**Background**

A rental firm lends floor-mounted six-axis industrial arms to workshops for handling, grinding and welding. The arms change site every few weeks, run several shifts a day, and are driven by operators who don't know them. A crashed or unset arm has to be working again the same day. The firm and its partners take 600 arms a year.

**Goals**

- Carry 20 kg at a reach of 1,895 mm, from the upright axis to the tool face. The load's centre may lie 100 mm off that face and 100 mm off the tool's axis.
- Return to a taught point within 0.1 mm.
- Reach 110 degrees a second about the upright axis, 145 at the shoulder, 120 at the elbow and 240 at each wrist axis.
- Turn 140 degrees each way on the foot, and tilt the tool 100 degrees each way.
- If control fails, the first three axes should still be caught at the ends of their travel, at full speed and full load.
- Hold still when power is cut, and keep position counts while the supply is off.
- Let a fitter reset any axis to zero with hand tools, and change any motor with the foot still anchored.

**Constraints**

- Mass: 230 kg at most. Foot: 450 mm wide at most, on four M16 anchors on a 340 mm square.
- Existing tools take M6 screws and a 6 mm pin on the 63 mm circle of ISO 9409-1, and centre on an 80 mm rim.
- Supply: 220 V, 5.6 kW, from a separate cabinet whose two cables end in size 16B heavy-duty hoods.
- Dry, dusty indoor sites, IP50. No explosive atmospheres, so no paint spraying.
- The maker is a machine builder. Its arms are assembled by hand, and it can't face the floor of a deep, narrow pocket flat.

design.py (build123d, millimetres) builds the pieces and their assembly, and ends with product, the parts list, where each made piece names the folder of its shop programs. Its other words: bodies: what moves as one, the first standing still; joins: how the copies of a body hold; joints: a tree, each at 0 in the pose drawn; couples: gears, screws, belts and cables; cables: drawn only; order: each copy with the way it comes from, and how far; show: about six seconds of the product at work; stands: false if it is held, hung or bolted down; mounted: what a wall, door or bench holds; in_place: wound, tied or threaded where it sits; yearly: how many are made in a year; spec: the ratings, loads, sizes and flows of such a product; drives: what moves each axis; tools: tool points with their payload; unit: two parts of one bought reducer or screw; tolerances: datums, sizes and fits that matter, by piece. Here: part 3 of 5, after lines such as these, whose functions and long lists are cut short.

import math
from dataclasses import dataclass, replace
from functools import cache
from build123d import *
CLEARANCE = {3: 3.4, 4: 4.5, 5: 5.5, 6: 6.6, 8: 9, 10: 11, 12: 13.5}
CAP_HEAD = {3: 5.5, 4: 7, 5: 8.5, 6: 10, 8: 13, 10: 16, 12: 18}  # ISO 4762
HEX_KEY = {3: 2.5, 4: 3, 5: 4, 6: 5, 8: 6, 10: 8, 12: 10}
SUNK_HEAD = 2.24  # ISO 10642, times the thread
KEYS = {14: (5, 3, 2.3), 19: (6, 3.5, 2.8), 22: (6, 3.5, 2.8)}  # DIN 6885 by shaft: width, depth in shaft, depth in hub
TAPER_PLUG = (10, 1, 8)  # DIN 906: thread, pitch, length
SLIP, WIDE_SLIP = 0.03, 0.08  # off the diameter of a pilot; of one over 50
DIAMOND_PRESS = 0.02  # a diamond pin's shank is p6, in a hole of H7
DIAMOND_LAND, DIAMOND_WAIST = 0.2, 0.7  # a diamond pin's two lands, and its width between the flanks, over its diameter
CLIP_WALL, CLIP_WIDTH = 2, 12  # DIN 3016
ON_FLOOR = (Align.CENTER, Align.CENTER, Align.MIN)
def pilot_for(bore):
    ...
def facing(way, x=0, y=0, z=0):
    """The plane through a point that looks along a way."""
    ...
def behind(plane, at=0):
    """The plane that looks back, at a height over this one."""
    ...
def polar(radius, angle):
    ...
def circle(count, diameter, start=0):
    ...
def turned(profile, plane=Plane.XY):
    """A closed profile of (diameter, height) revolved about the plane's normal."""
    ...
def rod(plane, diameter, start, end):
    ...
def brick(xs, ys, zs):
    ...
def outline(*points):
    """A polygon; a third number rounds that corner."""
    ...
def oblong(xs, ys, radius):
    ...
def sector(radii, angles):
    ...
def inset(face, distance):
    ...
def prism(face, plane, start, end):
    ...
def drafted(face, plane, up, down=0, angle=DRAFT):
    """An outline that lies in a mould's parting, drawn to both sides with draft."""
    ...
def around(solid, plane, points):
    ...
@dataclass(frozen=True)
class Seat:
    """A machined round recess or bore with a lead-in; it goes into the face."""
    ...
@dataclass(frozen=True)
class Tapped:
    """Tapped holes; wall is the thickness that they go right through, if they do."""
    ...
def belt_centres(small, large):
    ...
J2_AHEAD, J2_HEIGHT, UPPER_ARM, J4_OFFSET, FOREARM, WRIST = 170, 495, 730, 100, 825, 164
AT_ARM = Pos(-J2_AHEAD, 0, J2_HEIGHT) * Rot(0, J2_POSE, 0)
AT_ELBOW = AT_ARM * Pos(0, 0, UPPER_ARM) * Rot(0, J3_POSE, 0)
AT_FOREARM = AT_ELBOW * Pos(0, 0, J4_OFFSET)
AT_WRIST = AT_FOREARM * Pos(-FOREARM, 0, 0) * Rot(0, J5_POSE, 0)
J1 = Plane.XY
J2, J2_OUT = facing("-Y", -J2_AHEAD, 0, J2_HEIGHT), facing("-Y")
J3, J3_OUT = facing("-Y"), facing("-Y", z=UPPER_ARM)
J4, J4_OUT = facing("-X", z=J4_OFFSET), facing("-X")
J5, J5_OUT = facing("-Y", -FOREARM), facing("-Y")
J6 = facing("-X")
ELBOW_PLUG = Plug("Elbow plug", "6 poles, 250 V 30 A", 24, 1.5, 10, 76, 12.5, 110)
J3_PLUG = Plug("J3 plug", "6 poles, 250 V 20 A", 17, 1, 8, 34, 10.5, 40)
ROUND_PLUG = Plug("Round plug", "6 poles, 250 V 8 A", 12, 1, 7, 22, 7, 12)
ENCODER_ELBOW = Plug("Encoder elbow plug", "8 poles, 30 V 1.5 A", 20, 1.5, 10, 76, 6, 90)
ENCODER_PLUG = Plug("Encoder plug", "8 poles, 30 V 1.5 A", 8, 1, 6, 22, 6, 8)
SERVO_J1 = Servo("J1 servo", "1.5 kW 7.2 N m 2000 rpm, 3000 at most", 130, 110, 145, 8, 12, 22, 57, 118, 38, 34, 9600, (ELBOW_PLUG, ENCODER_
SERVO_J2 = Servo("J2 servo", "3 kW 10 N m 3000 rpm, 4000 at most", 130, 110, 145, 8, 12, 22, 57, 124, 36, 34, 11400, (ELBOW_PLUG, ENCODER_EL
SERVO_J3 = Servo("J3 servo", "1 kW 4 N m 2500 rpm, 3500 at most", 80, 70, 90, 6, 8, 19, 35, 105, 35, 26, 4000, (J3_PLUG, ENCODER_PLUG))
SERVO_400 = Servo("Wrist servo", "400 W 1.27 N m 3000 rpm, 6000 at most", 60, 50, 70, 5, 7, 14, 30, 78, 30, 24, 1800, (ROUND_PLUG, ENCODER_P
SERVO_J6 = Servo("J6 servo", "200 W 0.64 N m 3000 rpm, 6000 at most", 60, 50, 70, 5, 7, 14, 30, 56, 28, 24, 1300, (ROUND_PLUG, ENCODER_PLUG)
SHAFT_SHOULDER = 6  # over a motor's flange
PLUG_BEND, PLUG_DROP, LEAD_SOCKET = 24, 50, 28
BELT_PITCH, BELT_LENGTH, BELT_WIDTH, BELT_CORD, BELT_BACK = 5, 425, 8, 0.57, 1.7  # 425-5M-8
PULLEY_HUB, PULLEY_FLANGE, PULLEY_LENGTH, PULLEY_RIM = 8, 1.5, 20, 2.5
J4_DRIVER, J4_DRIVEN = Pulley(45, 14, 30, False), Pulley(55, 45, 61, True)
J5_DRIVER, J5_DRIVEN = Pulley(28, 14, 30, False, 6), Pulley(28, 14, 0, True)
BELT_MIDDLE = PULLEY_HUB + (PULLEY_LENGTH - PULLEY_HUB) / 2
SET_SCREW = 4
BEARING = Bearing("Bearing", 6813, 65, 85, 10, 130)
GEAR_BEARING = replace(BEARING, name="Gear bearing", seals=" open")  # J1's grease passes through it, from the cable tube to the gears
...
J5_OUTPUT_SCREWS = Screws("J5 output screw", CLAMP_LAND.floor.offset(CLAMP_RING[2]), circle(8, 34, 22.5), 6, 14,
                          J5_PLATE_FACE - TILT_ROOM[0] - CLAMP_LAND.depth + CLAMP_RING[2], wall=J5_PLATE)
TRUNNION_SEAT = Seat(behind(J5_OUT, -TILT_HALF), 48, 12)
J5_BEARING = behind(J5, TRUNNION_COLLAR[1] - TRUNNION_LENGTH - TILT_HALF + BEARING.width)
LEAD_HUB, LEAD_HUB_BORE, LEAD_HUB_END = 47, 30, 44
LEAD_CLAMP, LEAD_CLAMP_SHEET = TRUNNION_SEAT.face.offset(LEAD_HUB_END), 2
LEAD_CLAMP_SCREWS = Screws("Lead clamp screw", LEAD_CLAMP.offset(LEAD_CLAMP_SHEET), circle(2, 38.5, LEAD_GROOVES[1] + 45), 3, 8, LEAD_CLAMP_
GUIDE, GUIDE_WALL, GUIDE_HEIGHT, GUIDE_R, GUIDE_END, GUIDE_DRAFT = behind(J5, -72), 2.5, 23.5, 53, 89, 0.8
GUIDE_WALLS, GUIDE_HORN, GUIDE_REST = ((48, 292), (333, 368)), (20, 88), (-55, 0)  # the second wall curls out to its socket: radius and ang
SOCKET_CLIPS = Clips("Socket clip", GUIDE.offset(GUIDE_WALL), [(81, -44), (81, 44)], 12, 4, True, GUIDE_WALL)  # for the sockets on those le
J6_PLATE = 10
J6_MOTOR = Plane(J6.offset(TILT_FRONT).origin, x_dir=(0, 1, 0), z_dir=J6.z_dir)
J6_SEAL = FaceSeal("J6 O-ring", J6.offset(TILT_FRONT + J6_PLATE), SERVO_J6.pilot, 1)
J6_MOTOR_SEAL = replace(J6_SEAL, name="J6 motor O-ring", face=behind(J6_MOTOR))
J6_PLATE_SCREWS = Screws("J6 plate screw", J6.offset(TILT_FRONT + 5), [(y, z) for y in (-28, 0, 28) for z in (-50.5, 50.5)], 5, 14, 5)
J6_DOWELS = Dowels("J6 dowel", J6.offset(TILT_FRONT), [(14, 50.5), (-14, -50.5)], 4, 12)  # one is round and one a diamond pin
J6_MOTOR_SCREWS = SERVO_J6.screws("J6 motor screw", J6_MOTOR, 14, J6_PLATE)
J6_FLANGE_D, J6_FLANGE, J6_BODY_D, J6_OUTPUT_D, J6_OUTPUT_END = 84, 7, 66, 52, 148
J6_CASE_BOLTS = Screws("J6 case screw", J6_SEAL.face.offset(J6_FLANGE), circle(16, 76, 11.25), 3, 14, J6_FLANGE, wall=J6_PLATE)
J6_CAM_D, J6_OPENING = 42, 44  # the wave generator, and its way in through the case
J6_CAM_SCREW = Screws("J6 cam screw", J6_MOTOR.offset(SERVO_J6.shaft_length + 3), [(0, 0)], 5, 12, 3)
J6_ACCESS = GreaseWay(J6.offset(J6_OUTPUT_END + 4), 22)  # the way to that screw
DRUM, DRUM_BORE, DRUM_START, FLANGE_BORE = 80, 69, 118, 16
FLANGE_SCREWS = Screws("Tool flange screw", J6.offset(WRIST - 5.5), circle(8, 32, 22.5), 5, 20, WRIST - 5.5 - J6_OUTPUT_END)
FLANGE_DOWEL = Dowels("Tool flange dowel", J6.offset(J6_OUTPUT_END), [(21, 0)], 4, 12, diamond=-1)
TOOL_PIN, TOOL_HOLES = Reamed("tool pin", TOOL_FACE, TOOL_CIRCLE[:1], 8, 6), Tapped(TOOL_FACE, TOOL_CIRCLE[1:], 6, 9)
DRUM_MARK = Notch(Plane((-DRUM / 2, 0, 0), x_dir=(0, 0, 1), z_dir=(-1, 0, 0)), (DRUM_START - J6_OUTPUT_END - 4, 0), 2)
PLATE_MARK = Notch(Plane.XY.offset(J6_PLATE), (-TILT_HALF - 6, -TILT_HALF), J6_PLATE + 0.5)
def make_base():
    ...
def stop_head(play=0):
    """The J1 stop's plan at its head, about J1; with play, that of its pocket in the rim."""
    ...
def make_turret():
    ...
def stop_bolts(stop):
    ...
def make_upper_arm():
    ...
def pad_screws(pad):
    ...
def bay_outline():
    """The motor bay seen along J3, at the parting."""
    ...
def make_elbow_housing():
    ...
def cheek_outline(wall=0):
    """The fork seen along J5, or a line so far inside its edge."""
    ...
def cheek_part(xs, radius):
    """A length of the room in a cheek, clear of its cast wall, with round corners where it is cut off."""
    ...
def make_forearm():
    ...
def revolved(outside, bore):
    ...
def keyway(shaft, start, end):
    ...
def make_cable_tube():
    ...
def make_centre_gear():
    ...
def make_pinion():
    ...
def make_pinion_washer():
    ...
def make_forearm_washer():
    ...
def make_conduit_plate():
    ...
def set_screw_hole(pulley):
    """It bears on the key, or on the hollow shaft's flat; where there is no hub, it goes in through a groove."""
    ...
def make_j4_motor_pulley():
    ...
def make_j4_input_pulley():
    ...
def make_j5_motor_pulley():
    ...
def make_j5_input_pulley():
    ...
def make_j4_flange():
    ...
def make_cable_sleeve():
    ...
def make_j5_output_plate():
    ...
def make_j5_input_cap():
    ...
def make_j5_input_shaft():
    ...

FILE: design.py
def tool_flange_profile():
    skirt, face = DRUM_START - J6_OUTPUT_END, WRIST - J6_OUTPUT_END
    return [(DRUM, skirt, 0.8), (DRUM, face, 2.5)], [(DRUM_BORE, skirt, 0.8), (DRUM_BORE, 0), (FLANGE_BORE, 0, 0.5), (FLANGE_BORE, face, 0.5)]


def make_tool_flange():
    own = J6.offset(J6_OUTPUT_END)
    with BuildPart() as flange:
        add(revolved(*tool_flange_profile()))
        add(FLANGE_SCREWS.seen_from(own).passages(sunk=WRIST - J6_OUTPUT_END - FLANGE_SCREWS.grip), mode=Mode.SUBTRACT)
        add([*TOOL_HOLES.rooms(), *TOOL_PIN.rooms(), *FLANGE_DOWEL.seen_from(own).rooms(), DRUM_MARK.room()], mode=Mode.SUBTRACT)
    return flange.part


# ================================================================ milled and moulded pieces

def make_j1_stop():
    height = J1_STOP_SIZE[2]
    with BuildPart() as block:
        with BuildSketch():
            RectangleRounded(*J1_STOP_SIZE[:2], STOP_EDGE)
        extrude(amount=height)
        add(prism(stop_head(), Plane((-J1_STOP.origin.X, 0, height)), -STOP_HEAD[1], 0))
        add(J1_STOP_BOLTS.seen_from(J1_STOP).passages(height - J1_STOP_BOLTS.grip) + J1_STOP_DOWELS.seen_from(J1_STOP).rooms(), mode=Mode.SUBTRACT)
        for pad in J1_PADS:
            add(pad_screws(pad).seen_from(J1_STOP).tapped.rooms(), mode=Mode.SUBTRACT)
    return block.part


def make_j2_stop():
    height = J2_STOP_SIZE[2]
    with BuildPart() as block:
        with BuildSketch():
            RectangleRounded(*J2_STOP_SIZE[:2], POCKET_EDGE)
        extrude(amount=height)
        with BuildSketch(Plane.XY.offset(height)):
            RectangleRounded(*J2_STOP_SIZE[:2], STOP_EDGE)
        extrude(amount=J2_STOP_FOOT + 0.5 - height)
        add(J2_STOP_BOLTS.passages(height - J2_STOP_BOLTS.grip) + pad_screws(J2_PAD).tapped.rooms(), mode=Mode.SUBTRACT)
    return block.part


def make_stop_pad():
    with BuildPart() as pad:
        with BuildSketch():
            RectangleRounded(*PAD_SIZE, 2)
        extrude(amount=PAD_THICK)
        fillet(pad.edges().group_by(Axis.Z)[-1], 1)
        with Locations(Plane.XY.offset(PAD_THICK)), Locations(*PAD_HOLES):
            CounterBoreHole(PAD_BORE / 2, PAD_POCKET / 2, PAD_THICK - PAD_FLOOR)
    return pad.part


def j6_plate_seals():
    """The O-rings' steps on the plate's front and back, as the plate sees them."""
    return replace(J6_SEAL, face=Plane.XY.offset(J6_PLATE)), replace(J6_MOTOR_SEAL, face=behind(Plane.XY))


def make_j6_plate():
    own = J6.offset(TILT_FRONT)
    with BuildPart() as plate:
        with BuildSketch():
            RectangleRounded(2 * TILT_HALF, 2 * TILT_R, TILT_EDGE)
        extrude(amount=J6_PLATE)
        add([seat.room() for seal in j6_plate_seals() for seat in (seal.step, seal.seat(J6_PLATE / 2))], mode=Mode.SUBTRACT)
        add(J6_PLATE_SCREWS.seen_from(own).passages(sunk=J6_PLATE - J6_PLATE_SCREWS.grip), mode=Mode.SUBTRACT)
        add(J6_CASE_BOLTS.seen_from(own).tapped.rooms() + J6_MOTOR_SCREWS.seen_from(own).tapped.rooms(), mode=Mode.SUBTRACT)
        add([*J6_DOWELS.seen_from(own).rooms(), PLATE_MARK.room()], mode=Mode.SUBTRACT)
    return plate.part


def creases(solid):
    """The edges at which two faces meet at an angle."""
    normals = {}
    for face in solid.faces():
        for edge in face.edges():
            normals.setdefault(edge, []).append(face.normal_at(edge @ 0.5))
    return [edge for edge, (one, *others) in normals.items() if others and one.get_angle(others[0]) > 5]


def cover_blank(wall=0):
    """The elbow cover's plain form, or that inside a wall; it opens toward -Z."""
    height, (high, low) = COVER_TOP - BAY_FACE, [(x, y - BAY_FACE) for x, y in COVER_SLOPE]
    rim = mirror(inset(bay_outline(), 2.4 + wall), Plane.XZ, mode=Mode.PRIVATE).faces()[0]
    with BuildPart() as body:
        add(drafted(rim if rim.normal_at().Z > 0 else -rim, Plane.XY, height - wall, angle=COVER_DRAFT))
        slope = Plane((high[0], 0, high[1]), z_dir=(low[1] - high[1], 0, high[0] - low[0]))
        split(bisect_by=slope.offset(-wall), keep=Keep.BOTTOM)
    return body.part


@cache
def cover_body(wall=0):
    """The cover's outside, or its room, with the flutes; the corners of both are rounded about the same centres, so that the wall stays even."""
    mouth, top = FLUTE_D + 2 * wall, COVER_TOP - BAY_FACE + 1
    flute = turned([(0, -1), (mouth, -1), (mouth + 3, top), (0, top)])
    with BuildPart() as body:
        add(cover_blank(wall))
        rim = body.faces().sort_by(Axis.Z)[0].outer_wire()
        outward = lambda point: rim.closest_points(Vertex(*point, 0))[0] - Vector(point)
        add([Plane(point, x_dir=outward(point), z_dir=(0, 0, 1)).location * flute for point in FLUTES], mode=Mode.SUBTRACT)
        fillet([edge for edge in creases(body.part) if edge.center().Z > 1], COVER_CORNER + COVER_WALL - wall)
    return body.part


def make_elbow_cover():
    blank = cover_blank()
    plan = blank.bounding_box()
    with BuildPart() as cover:
        add(cover_body())
        add(brick((plan.min.X - 5, plan.max.X + 5), (plan.min.Y - 5, plan.max.Y + 5), (0, COVER_SCREWS.grip)))  # the flutes' floors
        fillet(cover.faces().filter_by(Plane.XY).sort_by(Axis.Z)[1].inner_wires()[0].edges(), COVER_COVE)
        add(blank, mode=Mode.INTERSECT)
        add(cover_body(COVER_WALL), mode=Mode.SUBTRACT)
        add(COVER_SCREWS.seen_from(COVER).passages(), mode=Mode.SUBTRACT)
    return cover.part


def make_cable_guide():
    middle, (horn, curl), (long, short) = GUIDE_R + GUIDE_WALL / 2, GUIDE_HORN, GUIDE_WALLS
    with BuildLine() as plain:
        CenterArc((0, 0), middle, long[0], long[1] - long[0])
    with BuildLine() as curled:
        CenterArc((0, 0), middle, short[0], short[1] - short[0])
        CenterArc(polar(GUIDE_R + horn, short[1]), horn - GUIDE_WALL / 2, short[1] - 180, -curl)
    walls = [Face(line.wire().offset_2d(GUIDE_WALL / 2)) for line in (plain, curled)]
    floor = cheek_part((-FORK_R, GUIDE_END), 4)
    with BuildPart() as guide:
        with BuildSketch():
            add(floor)
            Circle(LEAD_HUB / 2 + 1.5, mode=Mode.SUBTRACT)
            with Locations(*SOCKET_CLIPS.points):
                Circle(CLEARANCE[SOCKET_CLIPS.screw] / 2, mode=Mode.SUBTRACT)
        extrude(amount=GUIDE_WALL)
        for wall in walls:
            add(drafted(wall if wall.normal_at().Z > 0 else -wall, Plane.XY.offset(GUIDE_WALL), GUIDE_HEIGHT - GUIDE_WALL, angle=GUIDE_DRAFT))
        roots = guide.faces().filter_by(Plane.XY).group_by(Axis.Z)[1][0].inner_wires()
        fillet([edge for wire in roots if len(wire.edges()) > 1 for edge in wire.edges()], 0.8)
    return guide.part


# ================================================================ sheet pieces and the board

def drilled_plate(size, radius, thickness, *holes):
    """A plate with round corners; holes are (points, diameter)."""
    with BuildPart() as plate:
        with BuildSketch():
            RectangleRounded(*size, radius)
            for points, diameter in holes:
                with Locations(*points):
                    Circle(diameter / 2, mode=Mode.SUBTRACT)
        extrude(amount=thickness)
    return plate.part


def loose(screws):
    return screws.points, CLEARANCE[screws.d]


def make_connector_plate():
    with BuildPart() as plate:
        add(drilled_plate(PANEL_SIZE, 8, PANEL_SHEET, loose(PANEL_SCREWS), (SOCKET_SCREWS.points, SOCKET_SCREWS.d)))
        with BuildSketch():
            with Locations(*[(0, row) for row in SOCKET_ROWS]):
                RectangleRounded(*SOCKET_CUTOUT, 2)
        extrude(amount=PANEL_SHEET, mode=Mode.SUBTRACT)
    return plate.part


def make_floor_cover():
    with BuildPart() as cover:
        Cylinder(FLOOR_SEAT.d / 2 - 0.5, FLOOR_SHEET, align=ON_FLOOR)
        add(FLOOR_SCREWS.seen_from(FLOOR_SEAT.floor).passages(), mode=Mode.SUBTRACT)
    return cover.part


def make_battery_hatch():
    return drilled_plate(HATCH_SIZE, 6, HATCH_SHEET, loose(HATCH_SCREWS), (BOARD_HOLES, STANDOFF_D))


def make_battery_board():
    return drilled_plate(BOARD_SIZE, 3, BOARD_THICK, (BOARD_HOLES, 3.2), ([(x + u, y + v) for x, y in CELLS for u, v in CELL_PEGS], CELL_PEG_D))


def make_turret_lid():
    return drilled_plate(LID_SIZE, 5, LID_SHEET, loose(LID_SCREWS), (POWER_GLANDS, POWER_GLAND))


def make_rear_cover():
    return drilled_plate(REAR_SIZE, 6, REAR_SHEET, loose(REAR_SCREWS))


def head_seat(bolts):
    return CAP_HEAD[bolts.d] + 1


def hub_plate(radii, holes, bolts):
    with BuildPart() as plate:
        with BuildSketch():
            add(sector(radii, (-HUB_PLATE_ANGLE, HUB_PLATE_ANGLE)))
            fillet(vertices(), 5)
        extrude(amount=HUB_PLATE + HUB_PLATE_SKIM)
        with Locations(Plane.XY.offset(HUB_PLATE + HUB_PLATE_SKIM)), Locations(*[polar(*hole) for hole in holes]):
            CounterBoreHole(CLEARANCE[bolts.d] / 2, head_seat(bolts) / 2, HUB_PLATE_SKIM)
    return plate.part


def make_j2_hub_plate():
    return hub_plate(J2_PLATE_RADII, J2_PLATE_HOLES, J2_HUB_BOLTS)


def make_j3_hub_plate():
    return hub_plate(J3_PLATE_RADII, J3_PLATE_HOLES, J3_HUB_BOLTS)


def screwed_ring(outside, bore, thickness, screws):
    with BuildPart() as ring:
        with BuildSketch():
            Circle(outside / 2)
            Circle(bore / 2, mode=Mode.SUBTRACT)
            with Locations(*screws.points):
                Circle(CLEARANCE[screws.d] / 2, mode=Mode.SUBTRACT)
        extrude(amount=thickness)
    return ring.part


def make_clamp_ring():
    return screwed_ring(*CLAMP_RING, J5_OUTPUT_SCREWS)


def make_lead_clamp():
    return screwed_ring(LEAD_HUB, LEAD_HUB_BORE, LEAD_CLAMP_SHEET, LEAD_CLAMP_SCREWS)


def make_wrist_cover():
    with BuildPart() as cover:
        extrude(cheek_outline(WRIST_COVER_RIM), amount=WRIST_COVER_SHEET, dir=(0, 0, 1))
        add(WRIST_COVER_SCREWS[0].seen_from(CHEEKS[0]).passages(), mode=Mode.SUBTRACT)
    return cover.part


def motor_holes():
    """The holes for a 60 mm servo's pilot and screws."""
    return [Face(Wire.make_circle(SERVO_400.pilot / 2 + 0.2)), *(Pos(*point) * Face(Wire.make_circle(SERVO_400.screw / 2)) for point in SERVO_400.points)]


def make_j5_motor_plate():
    with BuildPart() as plate:
        with BuildSketch():
            add(outline((-41.5, -45, 44), (39, -45, 5), (39, 45, 5), (-41.5, 45, 44)))
            add(motor_holes(), mode=Mode.SUBTRACT)
            with Locations(*J5_PLATE_SCREWS.points):
                SlotCenterToCenter(2 * J5_PLAY, CLEARANCE[J5_PLATE_SCREWS.d], mode=Mode.SUBTRACT)
        extrude(amount=MOTOR_SHEET)
    return plate.part

def make_j4_motor_bracket():
    knee, (end, half) = ANGLE_HEEL - 2 * MOTOR_SHEET, ANGLE_FOOT
    with BuildPart() as bracket:
        with BuildSketch():
            side = [(-ANGLE_HALF, -ANGLE_HALF, 6), (ANGLE_HALF - 2, -ANGLE_HALF, 6), (knee - 3, -half, 3), (knee, -half)]
            add(outline(*side, *((x, -y, *rest) for x, y, *rest in side[::-1])))
            add(motor_holes(), mode=Mode.SUBTRACT)
        extrude(amount=MOTOR_SHEET)
        revolve(bracket.faces().sort_by(Axis.X)[-1], Axis((knee, 0, -MOTOR_SHEET), (0, 1, 0)), 90)
        with BuildSketch(Plane.YZ.offset(ANGLE_HEEL)):
            add(outline((half, -MOTOR_SHEET), (half, -end, 5), (-half, -end, 5), (-half, -MOTOR_SHEET)))
        extrude(amount=-MOTOR_SHEET)
        add(J4_BRACKET_SCREWS.seen_from(J4_BRACKET).tapped.rooms(), mode=Mode.SUBTRACT)
        add(around(prism(J4_GUIDE_SLOT, Plane.XY, -MOTOR_SHEET, 0), J4_FOOT, J4_GUIDES.points), mode=Mode.SUBTRACT)
    return bracket.part


# ================================================================ bought pieces

def hexagon(across):
    return outline(*circle(6, across / math.cos(math.pi / 6)))


@cache
def make_screw(kind, d, length):
    tip = [(d, -length, min(0.12 * d, 0.6)), (0, -length)]
    head, top, key = {
        "ISO4762": ([(0, d), (CAP_HEAD[d], d, 0.1 * d), (CAP_HEAD[d], 0), (d, 0)], d, HEX_KEY[d]),
        "ISO7380": ([(0, 0.55 * d), (d, 0.55 * d), (1.6 * d, 0.32 * d), (1.9 * d, 0.08 * d), (1.9 * d, 0), (d, 0)], 0.55 * d, 0.62 * d),
        "ISO10642": ([(0, 0), (SUNK_HEAD * d, 0), (d, (1 - SUNK_HEAD) * d / 2)], 0, 0.62 * d),
        "ISO4026": ([(0, 0), (d, 0)], 0, d / 2)}[kind]
    with BuildPart() as screw:
        add(turned(head + tip))
        add(prism(hexagon(key), Plane.XY, top - (0.55 if kind == "ISO4762" else 0.4) * d, top), mode=Mode.SUBTRACT)
    return screw.part


@cache
def make_dowel(d, length):
    return turned([(0, 0), (d, 0, d / 10), (d, length, d / 10), (0, length)])


@cache
def make_diamond_pin(d, length):
    """Its round shank is pressed in. The head's flanks leave 0.07 of room each way along X, and its lands lie on Y."""
    head, half, root, land, waist = d - SLIP, length / 2, -0.5, DIAMOND_LAND * d / 2, DIAMOND_WAIST * d / 2
    with BuildPart() as pin:
        add(turned([(0, root), (head, root), (head, half, d / 10), (0, half)]))
        add(prism(outline((waist, 0), (land, d / 2), (-land, d / 2), (-waist, 0), (-land, -d / 2), (land, -d / 2)), Plane.XY, root, half), mode=Mode.INTERSECT)
        add(turned([(0, -half), (d + DIAMOND_PRESS, -half, d / 10), (d + DIAMOND_PRESS, root), (0, root)]))
    return pin.part


def cap_half(servo):
    return min(servo.frame / 2 - 8, 42)


def servo_sockets(servo):
    """Where the power and the encoder plug are screwed on."""
    middle = servo.cap / 2 - servo.length
    if servo.frame > 100:
        return [facing("+X", servo.frame / 2 + 33, 0, -69), facing("+X", cap_half(servo) + 2, 0, middle)]
    return [facing("+X", cap_half(servo) + 1, side * cap_half(servo) / 2, middle) for side in (1, -1)]


def servo_section(servo):
    """The ribbed housing: its corners are cut back for the flange screws."""
    half = servo.frame / 2
    flat = math.sqrt(2) * (servo.holes / 2 - CAP_HEAD[servo.screw] / 2 - 1) - half
    with BuildSketch() as section:
        add(outline(*[(i * a, j * b) for i, j in ((1, 1), (-1, 1), (-1, -1), (1, -1)) for a, b in ((half, flat), (flat, half))[::i * j]]))
        with PolarLocations((half + flat) / math.sqrt(2), 4, 45):
            with GridLocations(0, (half - flat) * 0.42, 1, 3):
                Rectangle(servo.frame / 13, servo.frame / 18, mode=Mode.SUBTRACT)
    return section.face()


@cache
def make_servo_stator(servo):
    journal, bore = servo.shaft + 6, servo.frame / 2
    with BuildPart() as stator:
        with BuildSketch():
            Rectangle(servo.frame, servo.frame)
            chamfer(vertices(), servo.frame / 18)
            with Locations(*servo.points):
                Circle(CLEARANCE[servo.screw] / 2, mode=Mode.SUBTRACT)
        extrude(amount=-servo.flange)
        add(prism(servo_section(servo), Plane.XY, -servo.stator, -servo.flange))
        add(turned([(0, 0), (pilot_for(servo.pilot), 0), (pilot_for(servo.pilot), servo.pilot_height, 0.3), (0, servo.pilot_height)]))
        if servo.frame > 100:
            power = servo_sockets(servo)[0]
            add([prism(oblong((-19, 19), (-19, 19), 3), power, -34, -25), rod(power, 28, -25, 0), rod(power, servo.plugs[0].d, 0, servo.plugs[0].thread)])
        add([rod(Plane.XY, journal + 0.1, -servo.stator, servo.pilot_height), rod(Plane.XY, bore + 1, 7 - servo.stator, -servo.flange - 3)], mode=Mode.SUBTRACT)
    return stator.part


@cache
def make_servo_brake(servo):
    front, back = -servo.stator, -servo.stator - servo.brake
    with BuildPart() as brake:
        add(prism(servo_section(servo), Plane.XY, back, front))
        add(turned([(0, front), (1.2 * servo.frame, front), (1.12 * servo.frame, front - 0.3 * servo.brake), (2.1 * cap_half(servo), back), (0, back)]),
            mode=Mode.INTERSECT)
        add([rod(Plane.XY, servo.shaft + 7, back, front), rod(Plane.XY, 0.62 * servo.frame + 1, front - 8, front - 3)], mode=Mode.SUBTRACT)
    return brake.part


@cache
def make_servo_encoder(servo):
    half = cap_half(servo)
    with BuildPart() as encoder:
        with BuildSketch(Plane.XY.offset(-servo.length)):
            RectangleRounded(2 * half, 2 * half, {130: 29, 80: 15, 60: 6}[servo.frame])
        extrude(amount=servo.cap)
        fillet(encoder.edges().group_by(Axis.Z)[0], 3)
        for socket, plug in [*zip(servo_sockets(servo), servo.plugs)][servo.frame > 100:]:
            add([rod(socket, plug.d + 2, -6, 0), rod(socket, plug.d, 0, plug.thread)])
        add(rod(Plane.XY, 1.4 * half, 5 - servo.length, servo.cap - servo.length), mode=Mode.SUBTRACT)
    return encoder.part


def shaft_end(servo):
    """The tapped hole in the end of a motor's shaft."""
    return Tapped(Plane.XY.offset(servo.shaft_length), [(0, 0)], *((6, 14) if servo.frame > 60 else (5, 11)))


def key_bar(shaft, start, end):
    width, depth, _ = KEYS[shaft]
    return prism(Pos(0, (start + end) / 2) * oblong((-width / 2, width / 2), ((start - end) / 2, (end - start) / 2), width / 2 - 0.05), Plane.YZ, shaft / 2 - depth,
                 shaft / 2 - depth + width)


@cache
def make_servo_rotor(servo):
    journal, drum, disc, code = servo.shaft + 6, servo.frame / 2, 0.62 * servo.frame, 1.2 * cap_half(servo)
    shoulder, front, back, lining, glass = SHAFT_SHOULDER, -servo.flange - 4, 8 - servo.stator, -servo.stator - 4, 10 - servo.length
    with BuildPart() as rotor:
        add(turned([(0, servo.shaft_length), (servo.shaft, servo.shaft_length, 0.6), (servo.shaft, shoulder), (journal, shoulder), (journal, front), (drum, front),
                    (drum, back), (journal, back),
                    (journal, lining), (disc, lining), (disc, lining - 3), (journal, lining - 3), (journal, glass + 6), (9, glass + 6), (9, glass + 1),
                    (code, glass + 1), (code, glass), (0, glass)]))
        add([make_key(servo), *shaft_end(servo).rooms()], mode=Mode.SUBTRACT)
    return rotor.part


@cache
def make_key(servo):
    return key_bar(servo.shaft, *servo.key_span)


@cache
def make_elbow_plug(plug):
    run, bend = plug.length - PLUG_BEND, PLUG_BEND
    with BuildPart() as body:
        add(turned([(plug.d, 0), (33, 0, 1), (33, 18, 1), (29, 18), (29, 24), (31, 24), (31, 38, 1), (26, 38), (26, run), (0, run), (0, plug.thread),
                    (plug.d, plug.thread)]))
        revolve(Plane.XY.offset(run) * Face(Wire.make_circle(13)), Axis((bend, 0, run), (0, 1, 0)), 90)
        add(turned([(0, bend), (26, bend), (26, PLUG_DROP - 22), (32, PLUG_DROP - 22, 1), (32, PLUG_DROP, 1), (0, PLUG_DROP)], facing("+X", z=plug.length)))
    return body.part


@cache
def make_round_plug(plug):
    nut = plug.d + 2.5
    return turned([(plug.d, 0), (nut, 0, 0.4), (nut, 12, 0.4), (nut - 2, 12), (plug.cable + 3, plug.length), (0, plug.length), (0, plug.thread), (plug.d, plug.thread)])


def make_lead_socket(plug):
    """The in-line socket at the end of a flat lead."""
    body = SOCKET_CLIPS.bore
    return turned([(0, -LEAD_SOCKET), (body, -LEAD_SOCKET, 1), (body, -4), (body + 2.5, -4), (body + 2.5, 0), (plug.d, 0), (plug.d, plug.thread), (0, plug.thread)])


def machined(profile, plane, *rooms):
    """A ring of a bought reducer, with its holes."""
    with BuildPart() as ring:
        add(turned(profile, plane))
        if rooms:
            add(list(rooms), mode=Mode.SUBTRACT)
    return ring.part


def ring_groove(pilot, at, way):
    """The O-ring's groove in a pilot, as points of a profile that runs up (1) or down (-1) it."""
    d, floor, half = pilot_for(pilot.d), pilot.d - 1.6 * O_RING, 0.7 * O_RING * way
    return [(d, at - half), (floor, at - half), (floor, at + half), (d, at + half)]


def o_ring_place(pilot):
    return pilot.face.offset(-O_RING_AT)


def make_ring(bore, cord):
    with BuildPart() as ring:
        Torus((bore + cord) / 2, cord / 2)
    return ring.part


def make_o_ring(pilot):
    return make_ring(pilot.d - 2 * O_RING, O_RING)


def make_j1_reducer_case():
    top, bore = TURRET_FOOT + J1_PILOT.depth - 1, J1_OUTPUT_D + 0.1
    return machined([(bore, J1_FLANGE_FOOT), (J1_FLANGE_D, J1_FLANGE_FOOT, 0.5), (J1_FLANGE_D, TURRET_FOOT), (pilot_for(J1_PILOT.d), TURRET_FOOT),
                     *ring_groove(J1_PILOT, TURRET_FOOT + O_RING_AT, 1),
                     (pilot_for(J1_PILOT.d), top, 1), (bore, top), (bore, 232), (bore + 12, 232), (bore + 12, 200), (bore, 200)], J1, *J1_CASE_BOLTS.passages())


def make_j1_reducer_output():
    foot, rim, waist = J1_FOOT_SEAT.floor.origin.Z, pilot_for(J1_FOOT_SEAT.d), J1_OUTPUT_D + 12
    return machined([(GEAR_BORE, foot), (rim, foot, 0.8), (rim, J1_FLANGE_FOOT - 0.5), (J1_OUTPUT_D, J1_FLANGE_FOOT - 0.5), (J1_OUTPUT_D, 200.05), (waist, 200.05),
                     (waist, 231.95), (J1_OUTPUT_D, 231.95),
                     (J1_OUTPUT_D, 243), (80.1, 243), (80.1, 205), (GEAR_BORE, 205)], J1, *J1_OUTPUT_BOLTS.tapped.rooms(), *J1_DOWEL.rooms())


def make_j1_reducer_input():
    spigot = GEAR_SPIGOT - SLIP
    return machined([(GEAR_BORE, 205.05), (80, 205.05), (80, 250), (104, 256), (104, GEAR_FOOT), (spigot, GEAR_FOOT), (spigot, GEAR_FOOT + 3, 0.5),
                     (GEAR_BORE, GEAR_FOOT + 3)], J1, *GEAR_SCREWS.tapped.rooms())


def flush_plug(axis, d, at, angle):
    """The seam and the key's socket of a grease plug that lies flush in a round case."""
    face = Plane(axis.from_local_coords((*polar(d / 2, angle), at)), z_dir=axis.from_local_coords((*polar(1, angle), 0)) - axis.origin)
    return turned([(9, -1), (10, -1), (10, 1), (9, 1)], face), prism(hexagon(5), face, -3, 1)


def reducer_case(axis, pilot, flange_d, bolts, body_d, end, output_d, plugs=()):
    seat = axis.to_local_coords(pilot.face.origin).Z
    back, bore = seat - min(pilot.depth - 1, 17), output_d + 0.1
    return machined([(bore - 10, back), (pilot_for(pilot.d), back, 1), *ring_groove(pilot, seat - O_RING_AT, 1), (pilot_for(pilot.d), seat), (flange_d, seat),
                     (flange_d, seat + bolts.grip, 0.8), (body_d, seat + bolts.grip),
                     (body_d, end, 1), (bore, end), (bore, seat), (bore - 10, seat)], axis, *bolts.passages(),
                    *(room for plug in plugs for room in flush_plug(axis, body_d, *plug)))


def make_j2_reducer_case():
    with BuildPart() as case:
        add(reducer_case(J2, J2_PILOT, J2_RECESS.d - 2, J2_CASE_BOLTS, J2_BODY_D, J2_BODY_END, J2_HUB_SEAT.d, J2_BODY_PLUGS))
        fillet(edges().filter_by(GeomType.CIRCLE).filter_by(lambda edge: abs(2 * edge.radius - J2_BODY_D) < 0.01).group_by(Axis.Y)[-1], 2.5)
    return case.part


def reducer_output(axis, back, output_d, face, bore, *rooms):
    """The output flange; back is where it rests in the case."""
    d = pilot_for(output_d)
    return machined([(bore, back - 10), (output_d - 10, back - 10), (output_d - 10, back + 0.05), (d, back + 0.05), (d, face, 0.8), (bore, face)], axis, *rooms)


def input_gear(motor, servo, screw, sleeve):
    """The keyed input gear of a cycloidal unit; its teeth aren't drawn."""
    end, tip = servo.shaft_length, servo.shaft_length + screw.grip
    return machined([(servo.shaft, SHAFT_SHOULDER + 1, 0.6), (sleeve, SHAFT_SHOULDER + 1, 0.8), (sleeve, end + 6), (sleeve - 12, end + 12), (sleeve - 12, tip, 0.8),
                     (CLEARANCE[screw.d], tip), (CLEARANCE[screw.d], end), (servo.shaft, end)],
                    motor, motor.location * keyway(servo.shaft, 0, end))


def make_j2_reducer_output():
    return reducer_output(J2_OUT, RING_FACE - J2_RECESS.depth, J2_HUB_SEAT.d, SHOULDER_FACE + J2_HUB_SEAT.depth, 40.1, *J2_HUB_BOLTS.tapped.rooms(),
                          *J2_DOWEL.rooms())


def make_j3_reducer_output():
    return reducer_output(J3_OUT, ELBOW_HALF - J3_RECESS.depth, J3_HUB_SEAT.d, HUB_FACE + J3_HUB_SEAT.depth, 34.1, *J3_HUB_BOLTS.tapped.rooms(), *J3_DOWEL.rooms())


def make_j4_reducer_output():
    recess = Seat(J4_OUT.offset(J4_OUTPUT_END), J4_SPIGOT, 4, 0.5)
    return reducer_output(J4_OUT, NECK_END - J4_RECESS.depth, J4_OUTPUT_D, J4_OUTPUT_END, 60.1, recess.room(), *J4_DISC_SCREWS.tapped.rooms())


def make_j4_wave_generator():
    start, shaft = J4_MOTOR_X + J4_PULLEY_AT, J4_DRIVEN.bore
    flat = J4.location * brick((shaft / 2 - 1, shaft), (-10, 10), (start, start + PULLEY_HUB))
    return machined([(J4_SHAFT_BORE, start), (shaft, start, 0.6), (shaft, start + PULLEY_LENGTH), (shaft + 6, start + PULLEY_LENGTH), (shaft + 6, 215), (93.9, 215),
                     (93.9, 221.95), (60, 221.95), (60, 255), (J4_SHAFT_BORE, 255)], J4, flat)


def make_j5_reducer_case():
    """The bearing's outer ring with the flexspline: a tube on a thin brim."""
    d, bore, tube, mouth = pilot_for(J5_CASE_D), J5_SPLINE_D + 0.1, J5_CAM_D + 0.1, J5_CAM[0] + 1
    return machined([(d, CHEEK_FLOOR, 0.4), (d, J5_BACK, 0.4), (bore, J5_BACK), (bore, J5_BACK - 1), (tube, J5_BACK - 1), (tube, mouth), (tube + 2, mouth),
                     (tube + 2, J5_BACK - 2), (bore, J5_BACK - 2), (bore, 72), (bore + 7, 72), (bore + 7, 63), (bore, 63), (bore, CHEEK_FLOOR)], J5,
                    *J5_CASE_BOLTS.passages(), J5_CAP_SEAL.groove())


def make_j5_reducer_output():
    """The circular spline with the bearing's inner ring."""
    d, bore, recess = J5_SPLINE_D, J5_CAM_D + 2.2, J5_CAM[0] + 0.5
    return machined([(J5_SPLINE_BORE, J5_SPLINE_FACE), (d, J5_SPLINE_FACE, 0.4), (d, 63.05), (d + 7, 63.05), (d + 7, 71.95), (d, 71.95), (d, J5_BACK - 4),
                     (bore, J5_BACK - 4), (bore, recess), (J5_SPLINE_BORE, recess)], J5_OUT, *J5_SPLINE_SCREWS.tapped.rooms(), J5_OUTPUT_SEAL.groove())


def make_short_key():
    return key_bar(J5_CAM_BORE, 0, SHORT_KEY)


def make_j5_wave_generator():
    """Its hub lies between the shaft's collar and the pilot bearing's inner ring."""
    start, end = J5_CAM
    return machined([(J5_CAM_BORE, start), (16, start), (16, start + 1), (J5_CAM_D, start + 1), (J5_CAM_D, start + 10), (26, start + 10), (26, end),
                     (J5_CAM_BORE, end, 0.5)], J5, J5.location * keyway(J5_CAM_BORE, start, end))


def make_j6_reducer_case():
    seat, bore = TILT_FRONT + J6_PLATE, J6_OUTPUT_D + 0.1
    return machined([(J6_OPENING, seat - 3), (pilot_for(J6_SEAL.bore), seat - 3, 0.3), (pilot_for(J6_SEAL.bore), seat), (J6_FLANGE_D, seat),
                     (J6_FLANGE_D, seat + J6_FLANGE, 0.5), (J6_BODY_D, seat + J6_FLANGE), (J6_BODY_D, J6_OUTPUT_END - 2, 0.5),
                     (bore, J6_OUTPUT_END - 2), (bore, 143), (bore + 7, 143), (bore + 7, 135), (bore, 135), (bore, seat + 4), (J6_OPENING, seat + 4)], J6,
                    *J6_CASE_BOLTS.passages())


def make_j6_reducer_output():
    d, spigot, cup = J6_OUTPUT_D, FLANGE_BORE - SLIP, J6_CAM_D + 0.1
    return machined([(cup, 112), (d, 112), (d, 135.05), (d + 7, 135.05), (d + 7, 142.95), (d, 142.95), (d, J6_OUTPUT_END), (spigot, J6_OUTPUT_END),
                     (spigot, J6_OUTPUT_END + 4, 0.5), (0, J6_OUTPUT_END + 4), (0, 136), (14, 136), (14, 131), (cup, 131)],
                    J6, *FLANGE_SCREWS.tapped.rooms(), *FLANGE_DOWEL.rooms(), J6_ACCESS.room())


def make_j6_wave_generator():
    """The screw holds the floor of its bore on the shaft's end."""
    shaft, start, end, hole = SERVO_J6.shaft, SHAFT_SHOULDER + 1, SERVO_J6.shaft_length, CLEARANCE[J6_CAM_SCREW.d]
    top = end + J6_CAM_SCREW.grip
    return machined([(shaft, start, 0.5), (26, start), (26, 17), (J6_CAM_D, 17), (J6_CAM_D, 27), (26, 27), (26, top), (hole, top), (hole, end), (shaft, end)],
                    J6_MOTOR, J6_MOTOR.location * keyway(shaft, 0, end))


@cache
def make_bearing_ring(bearing, outer):
    """The two rings meet on the balls' circle."""
    middle, width = (bearing.bore + bearing.d) / 2, bearing.width
    near, far = (middle + 0.05, bearing.d) if outer else (middle - 0.05, bearing.bore)
    return turned([(far, 0, 0.4), (far, width, 0.4), (near, width), (near, 0.7 * width), (near + 0.2 * width, width / 2), (near, 0.3 * width), (near, 0)])


def make_lip_seal():
    d, width = J1_SEAL_SEAT.d, J1_SEAL_SEAT.depth
    return turned([(d, 0, 0.5), (d, width), (TUBE_D + 2, width), (TUBE_D + 2, 4), (TUBE_D - 0.4, 2), (TUBE_D + 2, 0.5), (TUBE_D + 6, 0.5), (TUBE_D + 6, width - 2),
                   (d - 4, width - 2), (d - 4, 0)])


def make_belt(small, large):
    """The large pulley is at the origin, the small one along X; teeth are drawn on the free spans."""
    span, radii = belt_centres(small, large), (large.tip_d / 2, small.tip_d / 2)
    lean = math.degrees(math.asin((radii[0] - radii[1]) / span))
    with BuildPart() as belt:
        with BuildSketch():
            for grow, mode in ((BELT_BACK, Mode.ADD), (0, Mode.SUBTRACT)):
                a, b = Vector(polar(radii[0] + grow, 90 - lean)), Vector(polar(radii[1] + grow, 90 - lean)) + Vector(span, 0)
                with BuildLine():
                    ThreePointArc(a, (-radii[0] - grow, 0), (a.X, -a.Y))
                    Line((a.X, -a.Y), (b.X, -b.Y))
                    ThreePointArc((b.X, -b.Y), (span + radii[1] + grow, 0), b)
                    Line(b, a)
                make_face(mode=mode)
            along = [a + (b - a).normalized() * k for k in range(20, int(span) - 18, BELT_PITCH)]
            with Locations(*[(p.X, side * (p.Y - 0.3)) for p in along for side in (1, -1)]):
                Circle(1.5)
        extrude(amount=BELT_WIDTH / 2, both=True)
    return belt.part


@cache
def make_cable_gland(thread):
    across, height, bore = {20: (24, 28, 12.5), 12: (15, 22, 6)}[thread]
    with BuildPart() as gland:
        extrude(hexagon(across), amount=3.5)
        add(turned([(0, -8), (thread, -8), (thread, 0), (0.96 * thread, 0), (0.96 * thread, 5.5), (1.11 * across, 5.5), (1.11 * across, height - 5),
                    (0.96 * thread, height), (0, height)]))
        Cylinder(bore / 2, 3 * height, mode=Mode.SUBTRACT)
    return gland.part


@cache
def make_conduit_gland():
    return turned([(CONDUIT_D - 3, -20), (GLAND_THREAD, -20, 1), (GLAND_THREAD, 0), (59, 0), (59, 5, 1), (54, 5), (54, 14), (55, 14), (55, GLAND_HEIGHT, 2),
                   (CONDUIT_D, GLAND_HEIGHT), (CONDUIT_D, 4), (CONDUIT_D - 3, 4)])


@cache
def make_locknut():
    with BuildPart() as nut:
        with BuildSketch():
            RegularPolygon(31, 8)
            Circle(GLAND_THREAD / 2, mode=Mode.SUBTRACT)
        extrude(amount=LOCKNUT)
    return nut.part


def make_heavy_connector(power):
    """The power inlet has pins and the signal inlet sockets, so that neither takes the other's hood."""
    latch = outline((14, 12), (21, 20, 4), (15, 35, 10), (0, 41, 8), (-13, 39, 2), (-15, 33), (-7, 34, 2), (0, 28, 4), (2, 12))
    with BuildPart() as connector:
        add(drilled_plate((113, 43), 3, SOCKET_FLANGE, (SOCKET_HOLES, CLEARANCE[4])))
        add([prism(oblong((-46, 46), (-19, 19), 5), Plane.XY, 0, 25), prism(oblong((-39, 39), (-15, 15), 2), Plane.XY, -SOCKET_DEPTH, 0)])
        add([prism(latch, Plane.YZ, x, x + 2) for x in (-47.5, 45.5)] + [rod(facing("+X", 0, 22, 21), 8, -46, 46)])
        add(prism(outline((20, 18), (38, 12, 2), (38, 27, 2), (22, 24)), Plane.YZ, -45, 45))  # the latch's grip
        add(prism(oblong((-42, 42), (-15, 15), 3), Plane.XY, 12, 25), mode=Mode.SUBTRACT)
        if power:
            for x, pitches, counts, d in ((-23, (11, 9), (3, 3), 4), (18, (6.5, 5), (6, 5), 1.6)):
                with Locations((x, 0, 12)), GridLocations(*pitches, *counts):
                    Cylinder(d / 2, 9, align=ON_FLOOR)
        else:
            add(prism(oblong((-38, 38), (-13, 13), 2), Plane.XY, 12, 23))
            with Locations((0, 0, 23)), GridLocations(7.5, 6.5, 10, 4):
                Hole(0.9, 9)
    return connector.part


@cache
def make_clip(bore, screw, eye):
    ring, half = facing("+X", *eye), CLIP_WIDTH / 2
    with BuildPart() as clip:
        add(prism(outline((-half, -half, 5), (half, -half, 5), (half, eye[1]), (-half, eye[1])), Plane.XY, 0, CLIP_WALL))
        add(rod(ring, bore + 2 * CLIP_WALL - 0.4, -half, half))
        add([rod(ring, bore, -half, half), rod(Plane.XY, CLEARANCE[screw], 0, CLIP_WALL)], mode=Mode.SUBTRACT)
    return clip.part


@cache
def make_bushing(hole):
    bore, rim = hole - 2 * BUSHING_WALL, hole + 5
    return turned([(hole, 0), (hole, -BUSHING_LENGTH, 0.5), (bore, -BUSHING_LENGTH), (bore, BUSHING_FLANGE, 2), (rim, BUSHING_FLANGE, 0.5), (rim, 0)])


@cache
def make_washer(outside, bore, thickness):
    return turned([(bore, 0), (outside, 0), (outside, thickness), (bore, thickness)])


@cache
def make_grease_plug():
    with BuildPart() as plug:
        add(turned([(0, -10), (10, -10, 0.6), (10, 0), (24, 0), (24, 6, 1), (0, 6)]))
        add(prism(hexagon(5), Plane.XY, 0, 6), mode=Mode.SUBTRACT)
    return plug.part


@cache
def make_taper_plug():
    d, _, length = TAPER_PLUG
    with BuildPart() as plug:
        add(turned([(0, -length), (d, -length, 0.6), (d, 0), (0, 0)]))
        add(prism(hexagon(5), Plane.XY, -4, 0), mode=Mode.SUBTRACT)
    return plug.part


@cache
def make_pad_sleeve():
    return turned([(5.3, 0), (PAD_SLEEVE_D, 0), (PAD_SLEEVE_D, PAD_GRIP), (5.3, PAD_GRIP)])


def make_earth_lug():
    with BuildPart() as lug:
        with BuildSketch():
            Circle(5)
            with Locations((6, 0)):
                Rectangle(12, 4)
            Circle(5.3 / 2, mode=Mode.SUBTRACT)
        extrude(amount=EARTH_LUG)
        add(rod(facing("+X", z=2.3), 4.2, 8, 14))
    return lug.part


@cache
def make_standoff():
    return turned([(3, 0), (STANDOFF_D, 0), (STANDOFF_D, STANDOFF), (3, STANDOFF)])


# ================================================================ the assembly

MOTORS = {  # each motor: its kind, the body that carries it, and where its flange lies
    "J1": (SERVO_J1, "turret", J1_MOTOR.location),
    "J2": (SERVO_J2, "turret", J2_MOTOR.location),
    "J3": (SERVO_J3, "elbow", AT_ELBOW * J3_MOTOR.location),
    "J4": (SERVO_400, "elbow", AT_ELBOW * J4_MOTOR.location),
    "J5": (SERVO_400, "forearm", AT_FOREARM * J5_MOTOR.location),
    "J6": (SERVO_J6, "tilt body", AT_WRIST * J6_MOTOR.location)}
SHAFTS = {axis: place * Rot(0, 0, PINION_PHASE if axis == "J1" else 0) for axis, (_, _, place) in MOTORS.items()}
PLUG_TURNS = {"J1": (-90, 0)}
PLUGS = {axis: [place * socket.location * Rot(0, 0, turn) for socket, turn in zip(servo_sockets(servo), PLUG_TURNS.get(axis, (0, 0)))]
         for axis, (servo, _, place) in MOTORS.items()}
PLUGS["J6 leads"] = [AT_FOREARM * facing("+X", *eye).offset(LEAD_SOCKET - CLIP_WIDTH / 2 - 2).location for eye in SOCKET_CLIPS.eyes]
PLUG_KINDS = {**{axis: servo.plugs for axis, (servo, _, _) in MOTORS.items()}, "J6 leads": SERVO_J6.plugs}
J5_SHAFT, TRUNNION = AT_FOREARM * J5.location, AT_WRIST * TRUNNION_SEAT.face.location
PULLEYS = [
    (J4_DRIVER, SHAFTS["J4"] * Pos(0, 0, J4_PULLEY_AT)), (J4_DRIVEN, AT_ELBOW * J4.offset(J4_MOTOR_X + J4_PULLEY_AT).location),
    (J5_DRIVER, SHAFTS["J5"] * Pos(0, 0, J5_PULLEY_AT)), (J5_DRIVEN, AT_FOREARM * J5_INPUT.offset(J5_PULLEY_AT).location)]
PADS = [*(pad.location for pad in J1_PADS), *(stop.location * J2_PAD.location for stop in J2_STOPS), *(AT_ARM * pad.location for pad in J3_PADS)]
TAPER_PLUGS = [*(way.face.location for way in (J1_INLET, J1_VENT, J2_VENT)), AT_ELBOW * J3_VENT.face.location, AT_WRIST * J6_ACCESS.face.location]
TUBE_ENDS = [J1.offset(TUBE_TOP).location, behind(J1, DECK).location]
INLETS = [PANEL.location * Pos(0, row, PANEL_SHEET) * Rot(0, 0, 180 * (row < 0)) for row in SOCKET_ROWS]
GLANDS = [(TOWER_GLAND.face.location, TOWER_GLAND.depth), (AT_ELBOW * PORT.offset(PORT_PLATE).location, PORT_PLATE)]


def motor(axis, make):
    return (SHAFTS[axis] if make in (make_servo_rotor, make_key) else MOTORS[axis][2]) * make(MOTORS[axis][0])


def set_screw_place(pulley, place):
    hole, tip = set_screw_hole(pulley)
    return place * hole.face.offset(tip + 6 - hole.face.origin.X).location


def plug_places(plug):
    return [place for axis, kinds in PLUG_KINDS.items() for kind, place in zip(kinds, PLUGS[axis]) if kind == plug]


if __name__ == "__main__":
    assembly = Compound(children=[
        Pos() * make_base(),  # Base-1
        PANEL.location * make_connector_plate(),  # Connector plate-1
        *PANEL_SCREWS.copies(),  # Panel screw
        INLETS[0] * make_heavy_connector(True),  # Heavy connector-1

        INLETS[1] * make_heavy_connector(False),  # Signal connector-1
        *SOCKET_SCREWS.copies(),  # Connector screw
        HATCH.location * make_battery_hatch(),  # Battery hatch-1
        *HATCH_SCREWS.copies(),  # Hatch screw
        *around(make_standoff(), behind(HATCH, HATCH_SHEET), BOARD_HOLES),  # Standoff
        BOARD.location * make_battery_board(),  # Battery board-1
        *BOARD_SCREWS.copies(),  # Board screw
        FLOOR_SEAT.floor.location * make_floor_cover(),  # Floor cover-1
        *FLOOR_SCREWS.copies(),  # Floor cover screw
        TUBE_SEAT.face.location * make_cable_tube(),  # Cable tube-1
        *[end * make_bushing(TUBE_BORE) for end in TUBE_ENDS],  # Tube bushing
        *HARNESS_CLIP.copies(),  # Harness clip
        *HARNESS_CLIP.screws.copies(),  # Harness clip screw
        *[place * make_earth_lug() for place in (EARTH.location, AT_ARM * ARM_EARTH.location)],  # Earth lug
        *EARTH_SCREW.copies(),  # Earth screw
        *[place * make_taper_plug() for place in TAPER_PLUGS],  # Taper plug
        J1_FOOT_SEAL.copy(),  # J1 foot O-ring-1

        Pos() * make_j1_reducer_output(),  # J1 reducer output-1
        Pos() * make_j1_reducer_case(),  # J1 reducer case-1
        Pos() * make_j1_reducer_input(),  # J1 reducer input-1
        o_ring_place(J1_PILOT).location * make_o_ring(J1_PILOT),  # J1 O-ring-1
        *J1_OUTPUT_BOLTS.copies(),  # J1 output bolt
        *J1_DOWEL.copies(),  # J1 dowel
        *J1_CASE_BOLTS.copies(),  # J1 case bolt
        Pos(0, 0, GEAR_FOOT) * make_centre_gear(),  # Centre gear-1
        *GEAR_SCREWS.copies(),  # Centre gear screw
        Pos(0, 0, GEAR_FOOT + GEAR_HUB) * make_bearing_ring(GEAR_BEARING, True),  # Gear bearing outer ring-1
        Pos(0, 0, GEAR_FOOT + GEAR_HUB) * make_bearing_ring(GEAR_BEARING, False),  # Gear bearing inner ring-1
        behind(J1_SEAL_SEAT.face).location * make_lip_seal(),  # Lip seal-1
        Pos() * make_turret(),  # Turret-1
        motor("J1", make_servo_stator),  # J1 servo stator-1
        motor("J1", make_servo_brake),  # J1 servo brake-1
        motor("J1", make_servo_encoder),  # J1 servo encoder-1
        motor("J1", make_servo_rotor),  # J1 servo rotor-1
        *[motor(axis, make_key) for axis in ("J1", "J2")],  # Large key
        SHAFTS["J1"] * Pos(0, 0, SHAFT_SHOULDER) * make_pinion(),  # Pinion-1
        SHAFTS["J1"] * Pos(0, 0, SHAFT_SHOULDER + PINION_LENGTH) * make_pinion_washer(),  # Pinion washer-1
        *PINION_SCREW.copies(),  # Pinion screw
        *J1_MOTOR_BOLTS.copies(),  # J1 motor bolt
        J1_MOTOR_SEAL.copy(),  # J1 motor O-ring-1
        J1_STOP.location * make_j1_stop(),  # J1 stop-1
        *J1_STOP_BOLTS.copies(),  # J1 stop bolt
        *J1_STOP_DOWELS.copies(),  # J1 stop dowel
        *[stop.location * make_j2_stop() for stop in J2_STOPS],  # J2 stop
        *[bolt for stop in J2_STOPS for bolt in stop_bolts(stop).copies()],  # J2 stop bolt
        *[pad * make_stop_pad() for pad in PADS],  # Stop pad
        *[screw for pad in PADS for screw in PAD_SCREWS.copies(pad)],  # Pad screw
        *[pad * Pos(*hole) * make_pad_sleeve() for pad in PADS for hole in PAD_HOLES],  # Pad sleeve
        LID.location * make_turret_lid(),  # Turret lid-1
        *LID_SCREWS.copies(),  # Lid screw
        *around(make_cable_gland(POWER_GLAND), LID.offset(LID_SHEET), POWER_GLANDS),  # Power gland
        *around(make_cable_gland(SIGNAL_GLAND), TOWER_BACK, SIGNAL_GLANDS),  # Signal gland
        *[place * make_conduit_gland() for place, _ in GLANDS],  # Conduit gland
        *[place * Pos(0, 0, -wall - LOCKNUT) * make_locknut() for place, wall in GLANDS],  # Locknut
        *[place * make_elbow_plug(ELBOW_PLUG) for place in plug_places(ELBOW_PLUG)],  # Elbow plug
        *[place * make_elbow_plug(ENCODER_ELBOW) for place in plug_places(ENCODER_ELBOW)],  # Encoder elbow plug

        Pos() * make_j2_reducer_case(),  # J2 reducer case-1
        AT_ARM * make_j2_reducer_output(),  # J2 reducer output-1
        Pos() * input_gear(J2_MOTOR, SERVO_J2, J2_GEAR_SCREW, 40),  # J2 reducer input-1
        o_ring_place(J2_PILOT).location * make_o_ring(J2_PILOT),  # J2 O-ring-1
        *J2_CASE_BOLTS.copies(),  # J2 case bolt
        motor("J2", make_servo_stator),  # J2 servo stator-1
        motor("J2", make_servo_brake),  # J2 servo brake-1
        motor("J2", make_servo_encoder),  # J2 servo encoder-1
        motor("J2", make_servo_rotor),  # J2 servo rotor-1
        *J2_MOTOR_BOLTS.copies(),  # J2 motor bolt
        J2_MOTOR_SEAL.copy(),  # J2 motor O-ring-1
        *J2_GEAR_SCREW.copies(),  # J2 gear screw
        AT_ARM * make_upper_arm(),  # Upper arm-1
        HUB_SEALS[0].copy(AT_ARM),  # J2 hub O-ring-1
        HUB_SEALS[1].copy(AT_ARM),  # J3 hub O-ring-1
        *[AT_ARM * J2_HUB_FLOOR.floor.location * Rot(0, 0, angle) * make_j2_hub_plate() for angle in J2_PLATES],  # J2 hub plate
        *[AT_ARM * J3_HUB_FLOOR.floor.location * Rot(0, 0, angle) * make_j3_hub_plate() for angle in J3_PLATES],  # J3 hub plate
        *ARM_EARTH_SCREW.copies(AT_ARM),  # Arm earth screw
        *J2_HUB_BOLTS.copies(AT_ARM),  # J2 hub bolt
        *J2_DOWEL.copies(AT_ARM),  # J2 dowel
        *J3_HUB_BOLTS.copies(AT_ARM),  # J3 hub bolt
        *J3_DOWEL.copies(AT_ARM),  # J3 dowel
        *[AT_ARM * port.face.location * make_grease_plug() for port in GREASE_PORTS],  # Grease plug

        AT_ELBOW * reducer_case(J3, J3_PILOT, J3_RECESS.d - 2, J3_CASE_BOLTS, J3_BODY_D, J3_BODY_END, J3_HUB_SEAT.d, J3_BODY_PLUGS),  # J3 reducer case-1
        AT_ARM * make_j3_reducer_output(),  # J3 reducer output-1
        AT_ELBOW * input_gear(J3_MOTOR, SERVO_J3, J3_GEAR_SCREW, 34),  # J3 reducer input-1
        AT_ELBOW * o_ring_place(J3_PILOT).location * make_o_ring(J3_PILOT),  # J3 O-ring-1
        *J3_CASE_BOLTS.copies(AT_ELBOW),  # J3 case bolt
        AT_ELBOW * make_elbow_housing(),  # Elbow housing-1
        motor("J3", make_servo_stator),  # J3 servo stator-1
        motor("J3", make_servo_brake),  # J3 servo brake-1
        motor("J3", make_servo_encoder),  # J3 servo encoder-1
        motor("J3", make_servo_rotor),  # J3 servo rotor-1
        motor("J3", make_key),  # Medium key-1
        *J3_MOTOR_BOLTS.copies(AT_ELBOW),  # J3 motor bolt
        J3_MOTOR_SEAL.copy(AT_ELBOW),  # J3 motor O-ring-1
        *J3_GEAR_SCREW.copies(AT_ELBOW),  # J3 gear screw
        AT_ELBOW * COVER.location * make_elbow_cover(),  # Elbow cover-1
        *COVER_SCREWS.copies(AT_ELBOW),  # Elbow cover screw
        AT_ELBOW * PORT.location * make_conduit_plate(),  # Conduit plate-1
        *PORT_SCREWS.copies(AT_ELBOW),  # Conduit plate screw
        AT_ELBOW * REAR.location * make_rear_cover(),  # Rear cover-1
        *REAR_SCREWS.copies(AT_ELBOW),  # Rear cover screw
        *[place * make_round_plug(J3_PLUG) for place in plug_places(J3_PLUG)],  # J3 plug
        *[place * make_round_plug(ROUND_PLUG) for place in plug_places(ROUND_PLUG)],  # Round plug
        *[place * make_round_plug(ENCODER_PLUG) for place in plug_places(ENCODER_PLUG)],  # Encoder plug

        AT_ELBOW * reducer_case(J4, J4_PILOT, J4_RECESS.d - 1, J4_CASE_BOLTS, J4_OUTPUT_D + 14, J4_OUTPUT_END - 3, J4_OUTPUT_D),  # J4 reducer case-1
        AT_FOREARM * make_j4_reducer_output(),  # J4 reducer output-1
        AT_ELBOW * make_j4_wave_generator(),  # J4 reducer input-1
        AT_ELBOW * o_ring_place(J4_PILOT).location * make_o_ring(J4_PILOT),  # J4 O-ring-1
        *J4_CASE_BOLTS.copies(AT_ELBOW),  # J4 case screw
        *[motor(axis, make_servo_stator) for axis in ("J4", "J5")],  # Wrist servo stator
        *[motor(axis, make_servo_brake) for axis in ("J4", "J5")],  # Wrist servo brake
        *[motor(axis, make_servo_encoder) for axis in ("J4", "J5")],  # Wrist servo encoder
        *[motor(axis, make_servo_rotor) for axis in ("J4", "J5")],  # Wrist servo rotor
        *[motor(axis, make_key) for axis in ("J4", "J5", "J6")],  # Small key
        *[J5_SHAFT * Pos(0, 0, at) * make_short_key() for at in J5_KEYS],  # Short key
        AT_ELBOW * J4_BRACKET.location * make_j4_motor_bracket(),  # J4 motor bracket-1
        *J4_MOTOR_SCREWS.copies(AT_ELBOW),  # J4 motor screw
        *J4_BRACKET_SCREWS.copies(AT_ELBOW),  # J4 bracket screw
        *[AT_ELBOW * washer for washer in around(make_washer(*LARGE_WASHER), J4_SLOTS, J4_BRACKET_SCREWS.points)],  # Large washer
        *J4_GUIDES.copies(AT_ELBOW),  # J4 guide pin
        PULLEYS[0][1] * make_j4_motor_pulley(),  # J4 motor pulley-1
        PULLEYS[1][1] * make_j4_input_pulley(),  # J4 input pulley-1
        PULLEYS[2][1] * make_j5_motor_pulley(),  # J5 motor pulley-1
        PULLEYS[3][1] * make_j5_input_pulley(),  # J5 input pulley-1
        *[set_screw_place(*pulley) * make_screw("ISO4026", SET_SCREW, 6) for pulley in PULLEYS],  # Set screw
        PULLEYS[1][1] * Pos(0, 0, BELT_MIDDLE) * Rot(0, 0, -J4_BELT_ANGLE) * make_belt(J4_DRIVER, J4_DRIVEN),  # J4 belt-1
        PULLEYS[3][1] * Pos(0, 0, BELT_MIDDLE) * make_belt(J5_DRIVER, J5_DRIVEN),  # J5 belt-1
        AT_FOREARM * J4_OUT.offset(J4_OUTPUT_END).location * make_j4_flange(),  # J4 flange-1
        *J4_DISC_SCREWS.copies(AT_FOREARM),  # J4 flange screw
        AT_FOREARM * J4_DOWEL.face.location * make_cable_sleeve(),  # Cable sleeve-1
        *SLEEVE_SCREWS.copies(AT_FOREARM),  # Sleeve screw
        *J4_DOWEL.copies(AT_FOREARM),  # J4 dowel
        AT_FOREARM * make_forearm(),  # Forearm-1
        *FOREARM_BOLTS.copies(AT_FOREARM),  # Forearm bolt
        *[AT_FOREARM * washer for washer in around(make_forearm_washer(), POCKET_FLOOR, FOREARM_BOLTS.points)],  # Forearm washer

        AT_FOREARM * make_j5_reducer_case(),  # J5 reducer case-1
        AT_WRIST * make_j5_reducer_output(),  # J5 reducer output-1
        AT_FOREARM * make_j5_wave_generator(),  # J5 reducer input-1
        J5_SHAFT * make_j5_input_shaft(),  # J5 input shaft-1
        J5_SHAFT * Pos(0, 0, INPUT_BEARING_AT) * make_bearing_ring(INPUT_BEARING, True),  # Input bearing outer ring-1
        J5_SHAFT * Pos(0, 0, INPUT_BEARING_AT) * make_bearing_ring(INPUT_BEARING, False),  # Input bearing inner ring-1
        J5_SHAFT * Pos(0, 0, PILOT_BEARING_AT) * make_bearing_ring(PILOT_BEARING, True),  # Pilot bearing outer ring-1
        J5_SHAFT * Pos(0, 0, PILOT_BEARING_AT) * make_bearing_ring(PILOT_BEARING, False),  # Pilot bearing inner ring-1
        J5_CAP_SEAL.copy(AT_FOREARM),  # J5 cap O-ring-1
        J5_SHAFT * Pos(0, 0, J5_BACK) * make_j5_input_cap(),  # J5 input cap-1
        *J5_CASE_BOLTS.copies(AT_FOREARM),  # J5 case screw
        J5_OUTPUT_SEAL.copy(AT_WRIST),  # J5 output O-ring-1
        AT_WRIST * J5_OUTPUT_SEAT.floor.location * make_j5_output_plate(),  # J5 output plate-1
        *J5_SPLINE_SCREWS.copies(AT_WRIST),  # J5 spline screw
        MOTORS["J5"][2] * make_j5_motor_plate(),  # J5 motor plate-1
        *J5_MOTOR_SCREWS.copies(AT_FOREARM),  # J5 motor screw
        *J5_PLATE_SCREWS.copies(AT_FOREARM),  # J5 plate screw
        AT_FOREARM * J5_BEARING.location * make_bearing_ring(BEARING, True),  # Bearing outer ring-1
        AT_FOREARM * J5_BEARING.location * make_bearing_ring(BEARING, False),  # Bearing inner ring-1
        *LEAD_CLIPS.copies(AT_FOREARM),  # Lead clip
        *LEAD_CLIPS.screws.copies(AT_FOREARM),  # Lead clip screw
        AT_FOREARM * GUIDE.location * make_cable_guide(),  # Cable guide-1
        *SOCKET_CLIPS.copies(AT_FOREARM),  # Socket clip
        *SOCKET_CLIPS.screws.copies(AT_FOREARM),  # Socket clip screw
        PLUGS["J6 leads"][0] * make_lead_socket(ROUND_PLUG),  # Power lead socket-1
        PLUGS["J6 leads"][1] * make_lead_socket(ENCODER_PLUG),  # Encoder lead socket-1
        *[AT_FOREARM * cheek.location * make_wrist_cover() for cheek in CHEEKS],  # Wrist cover
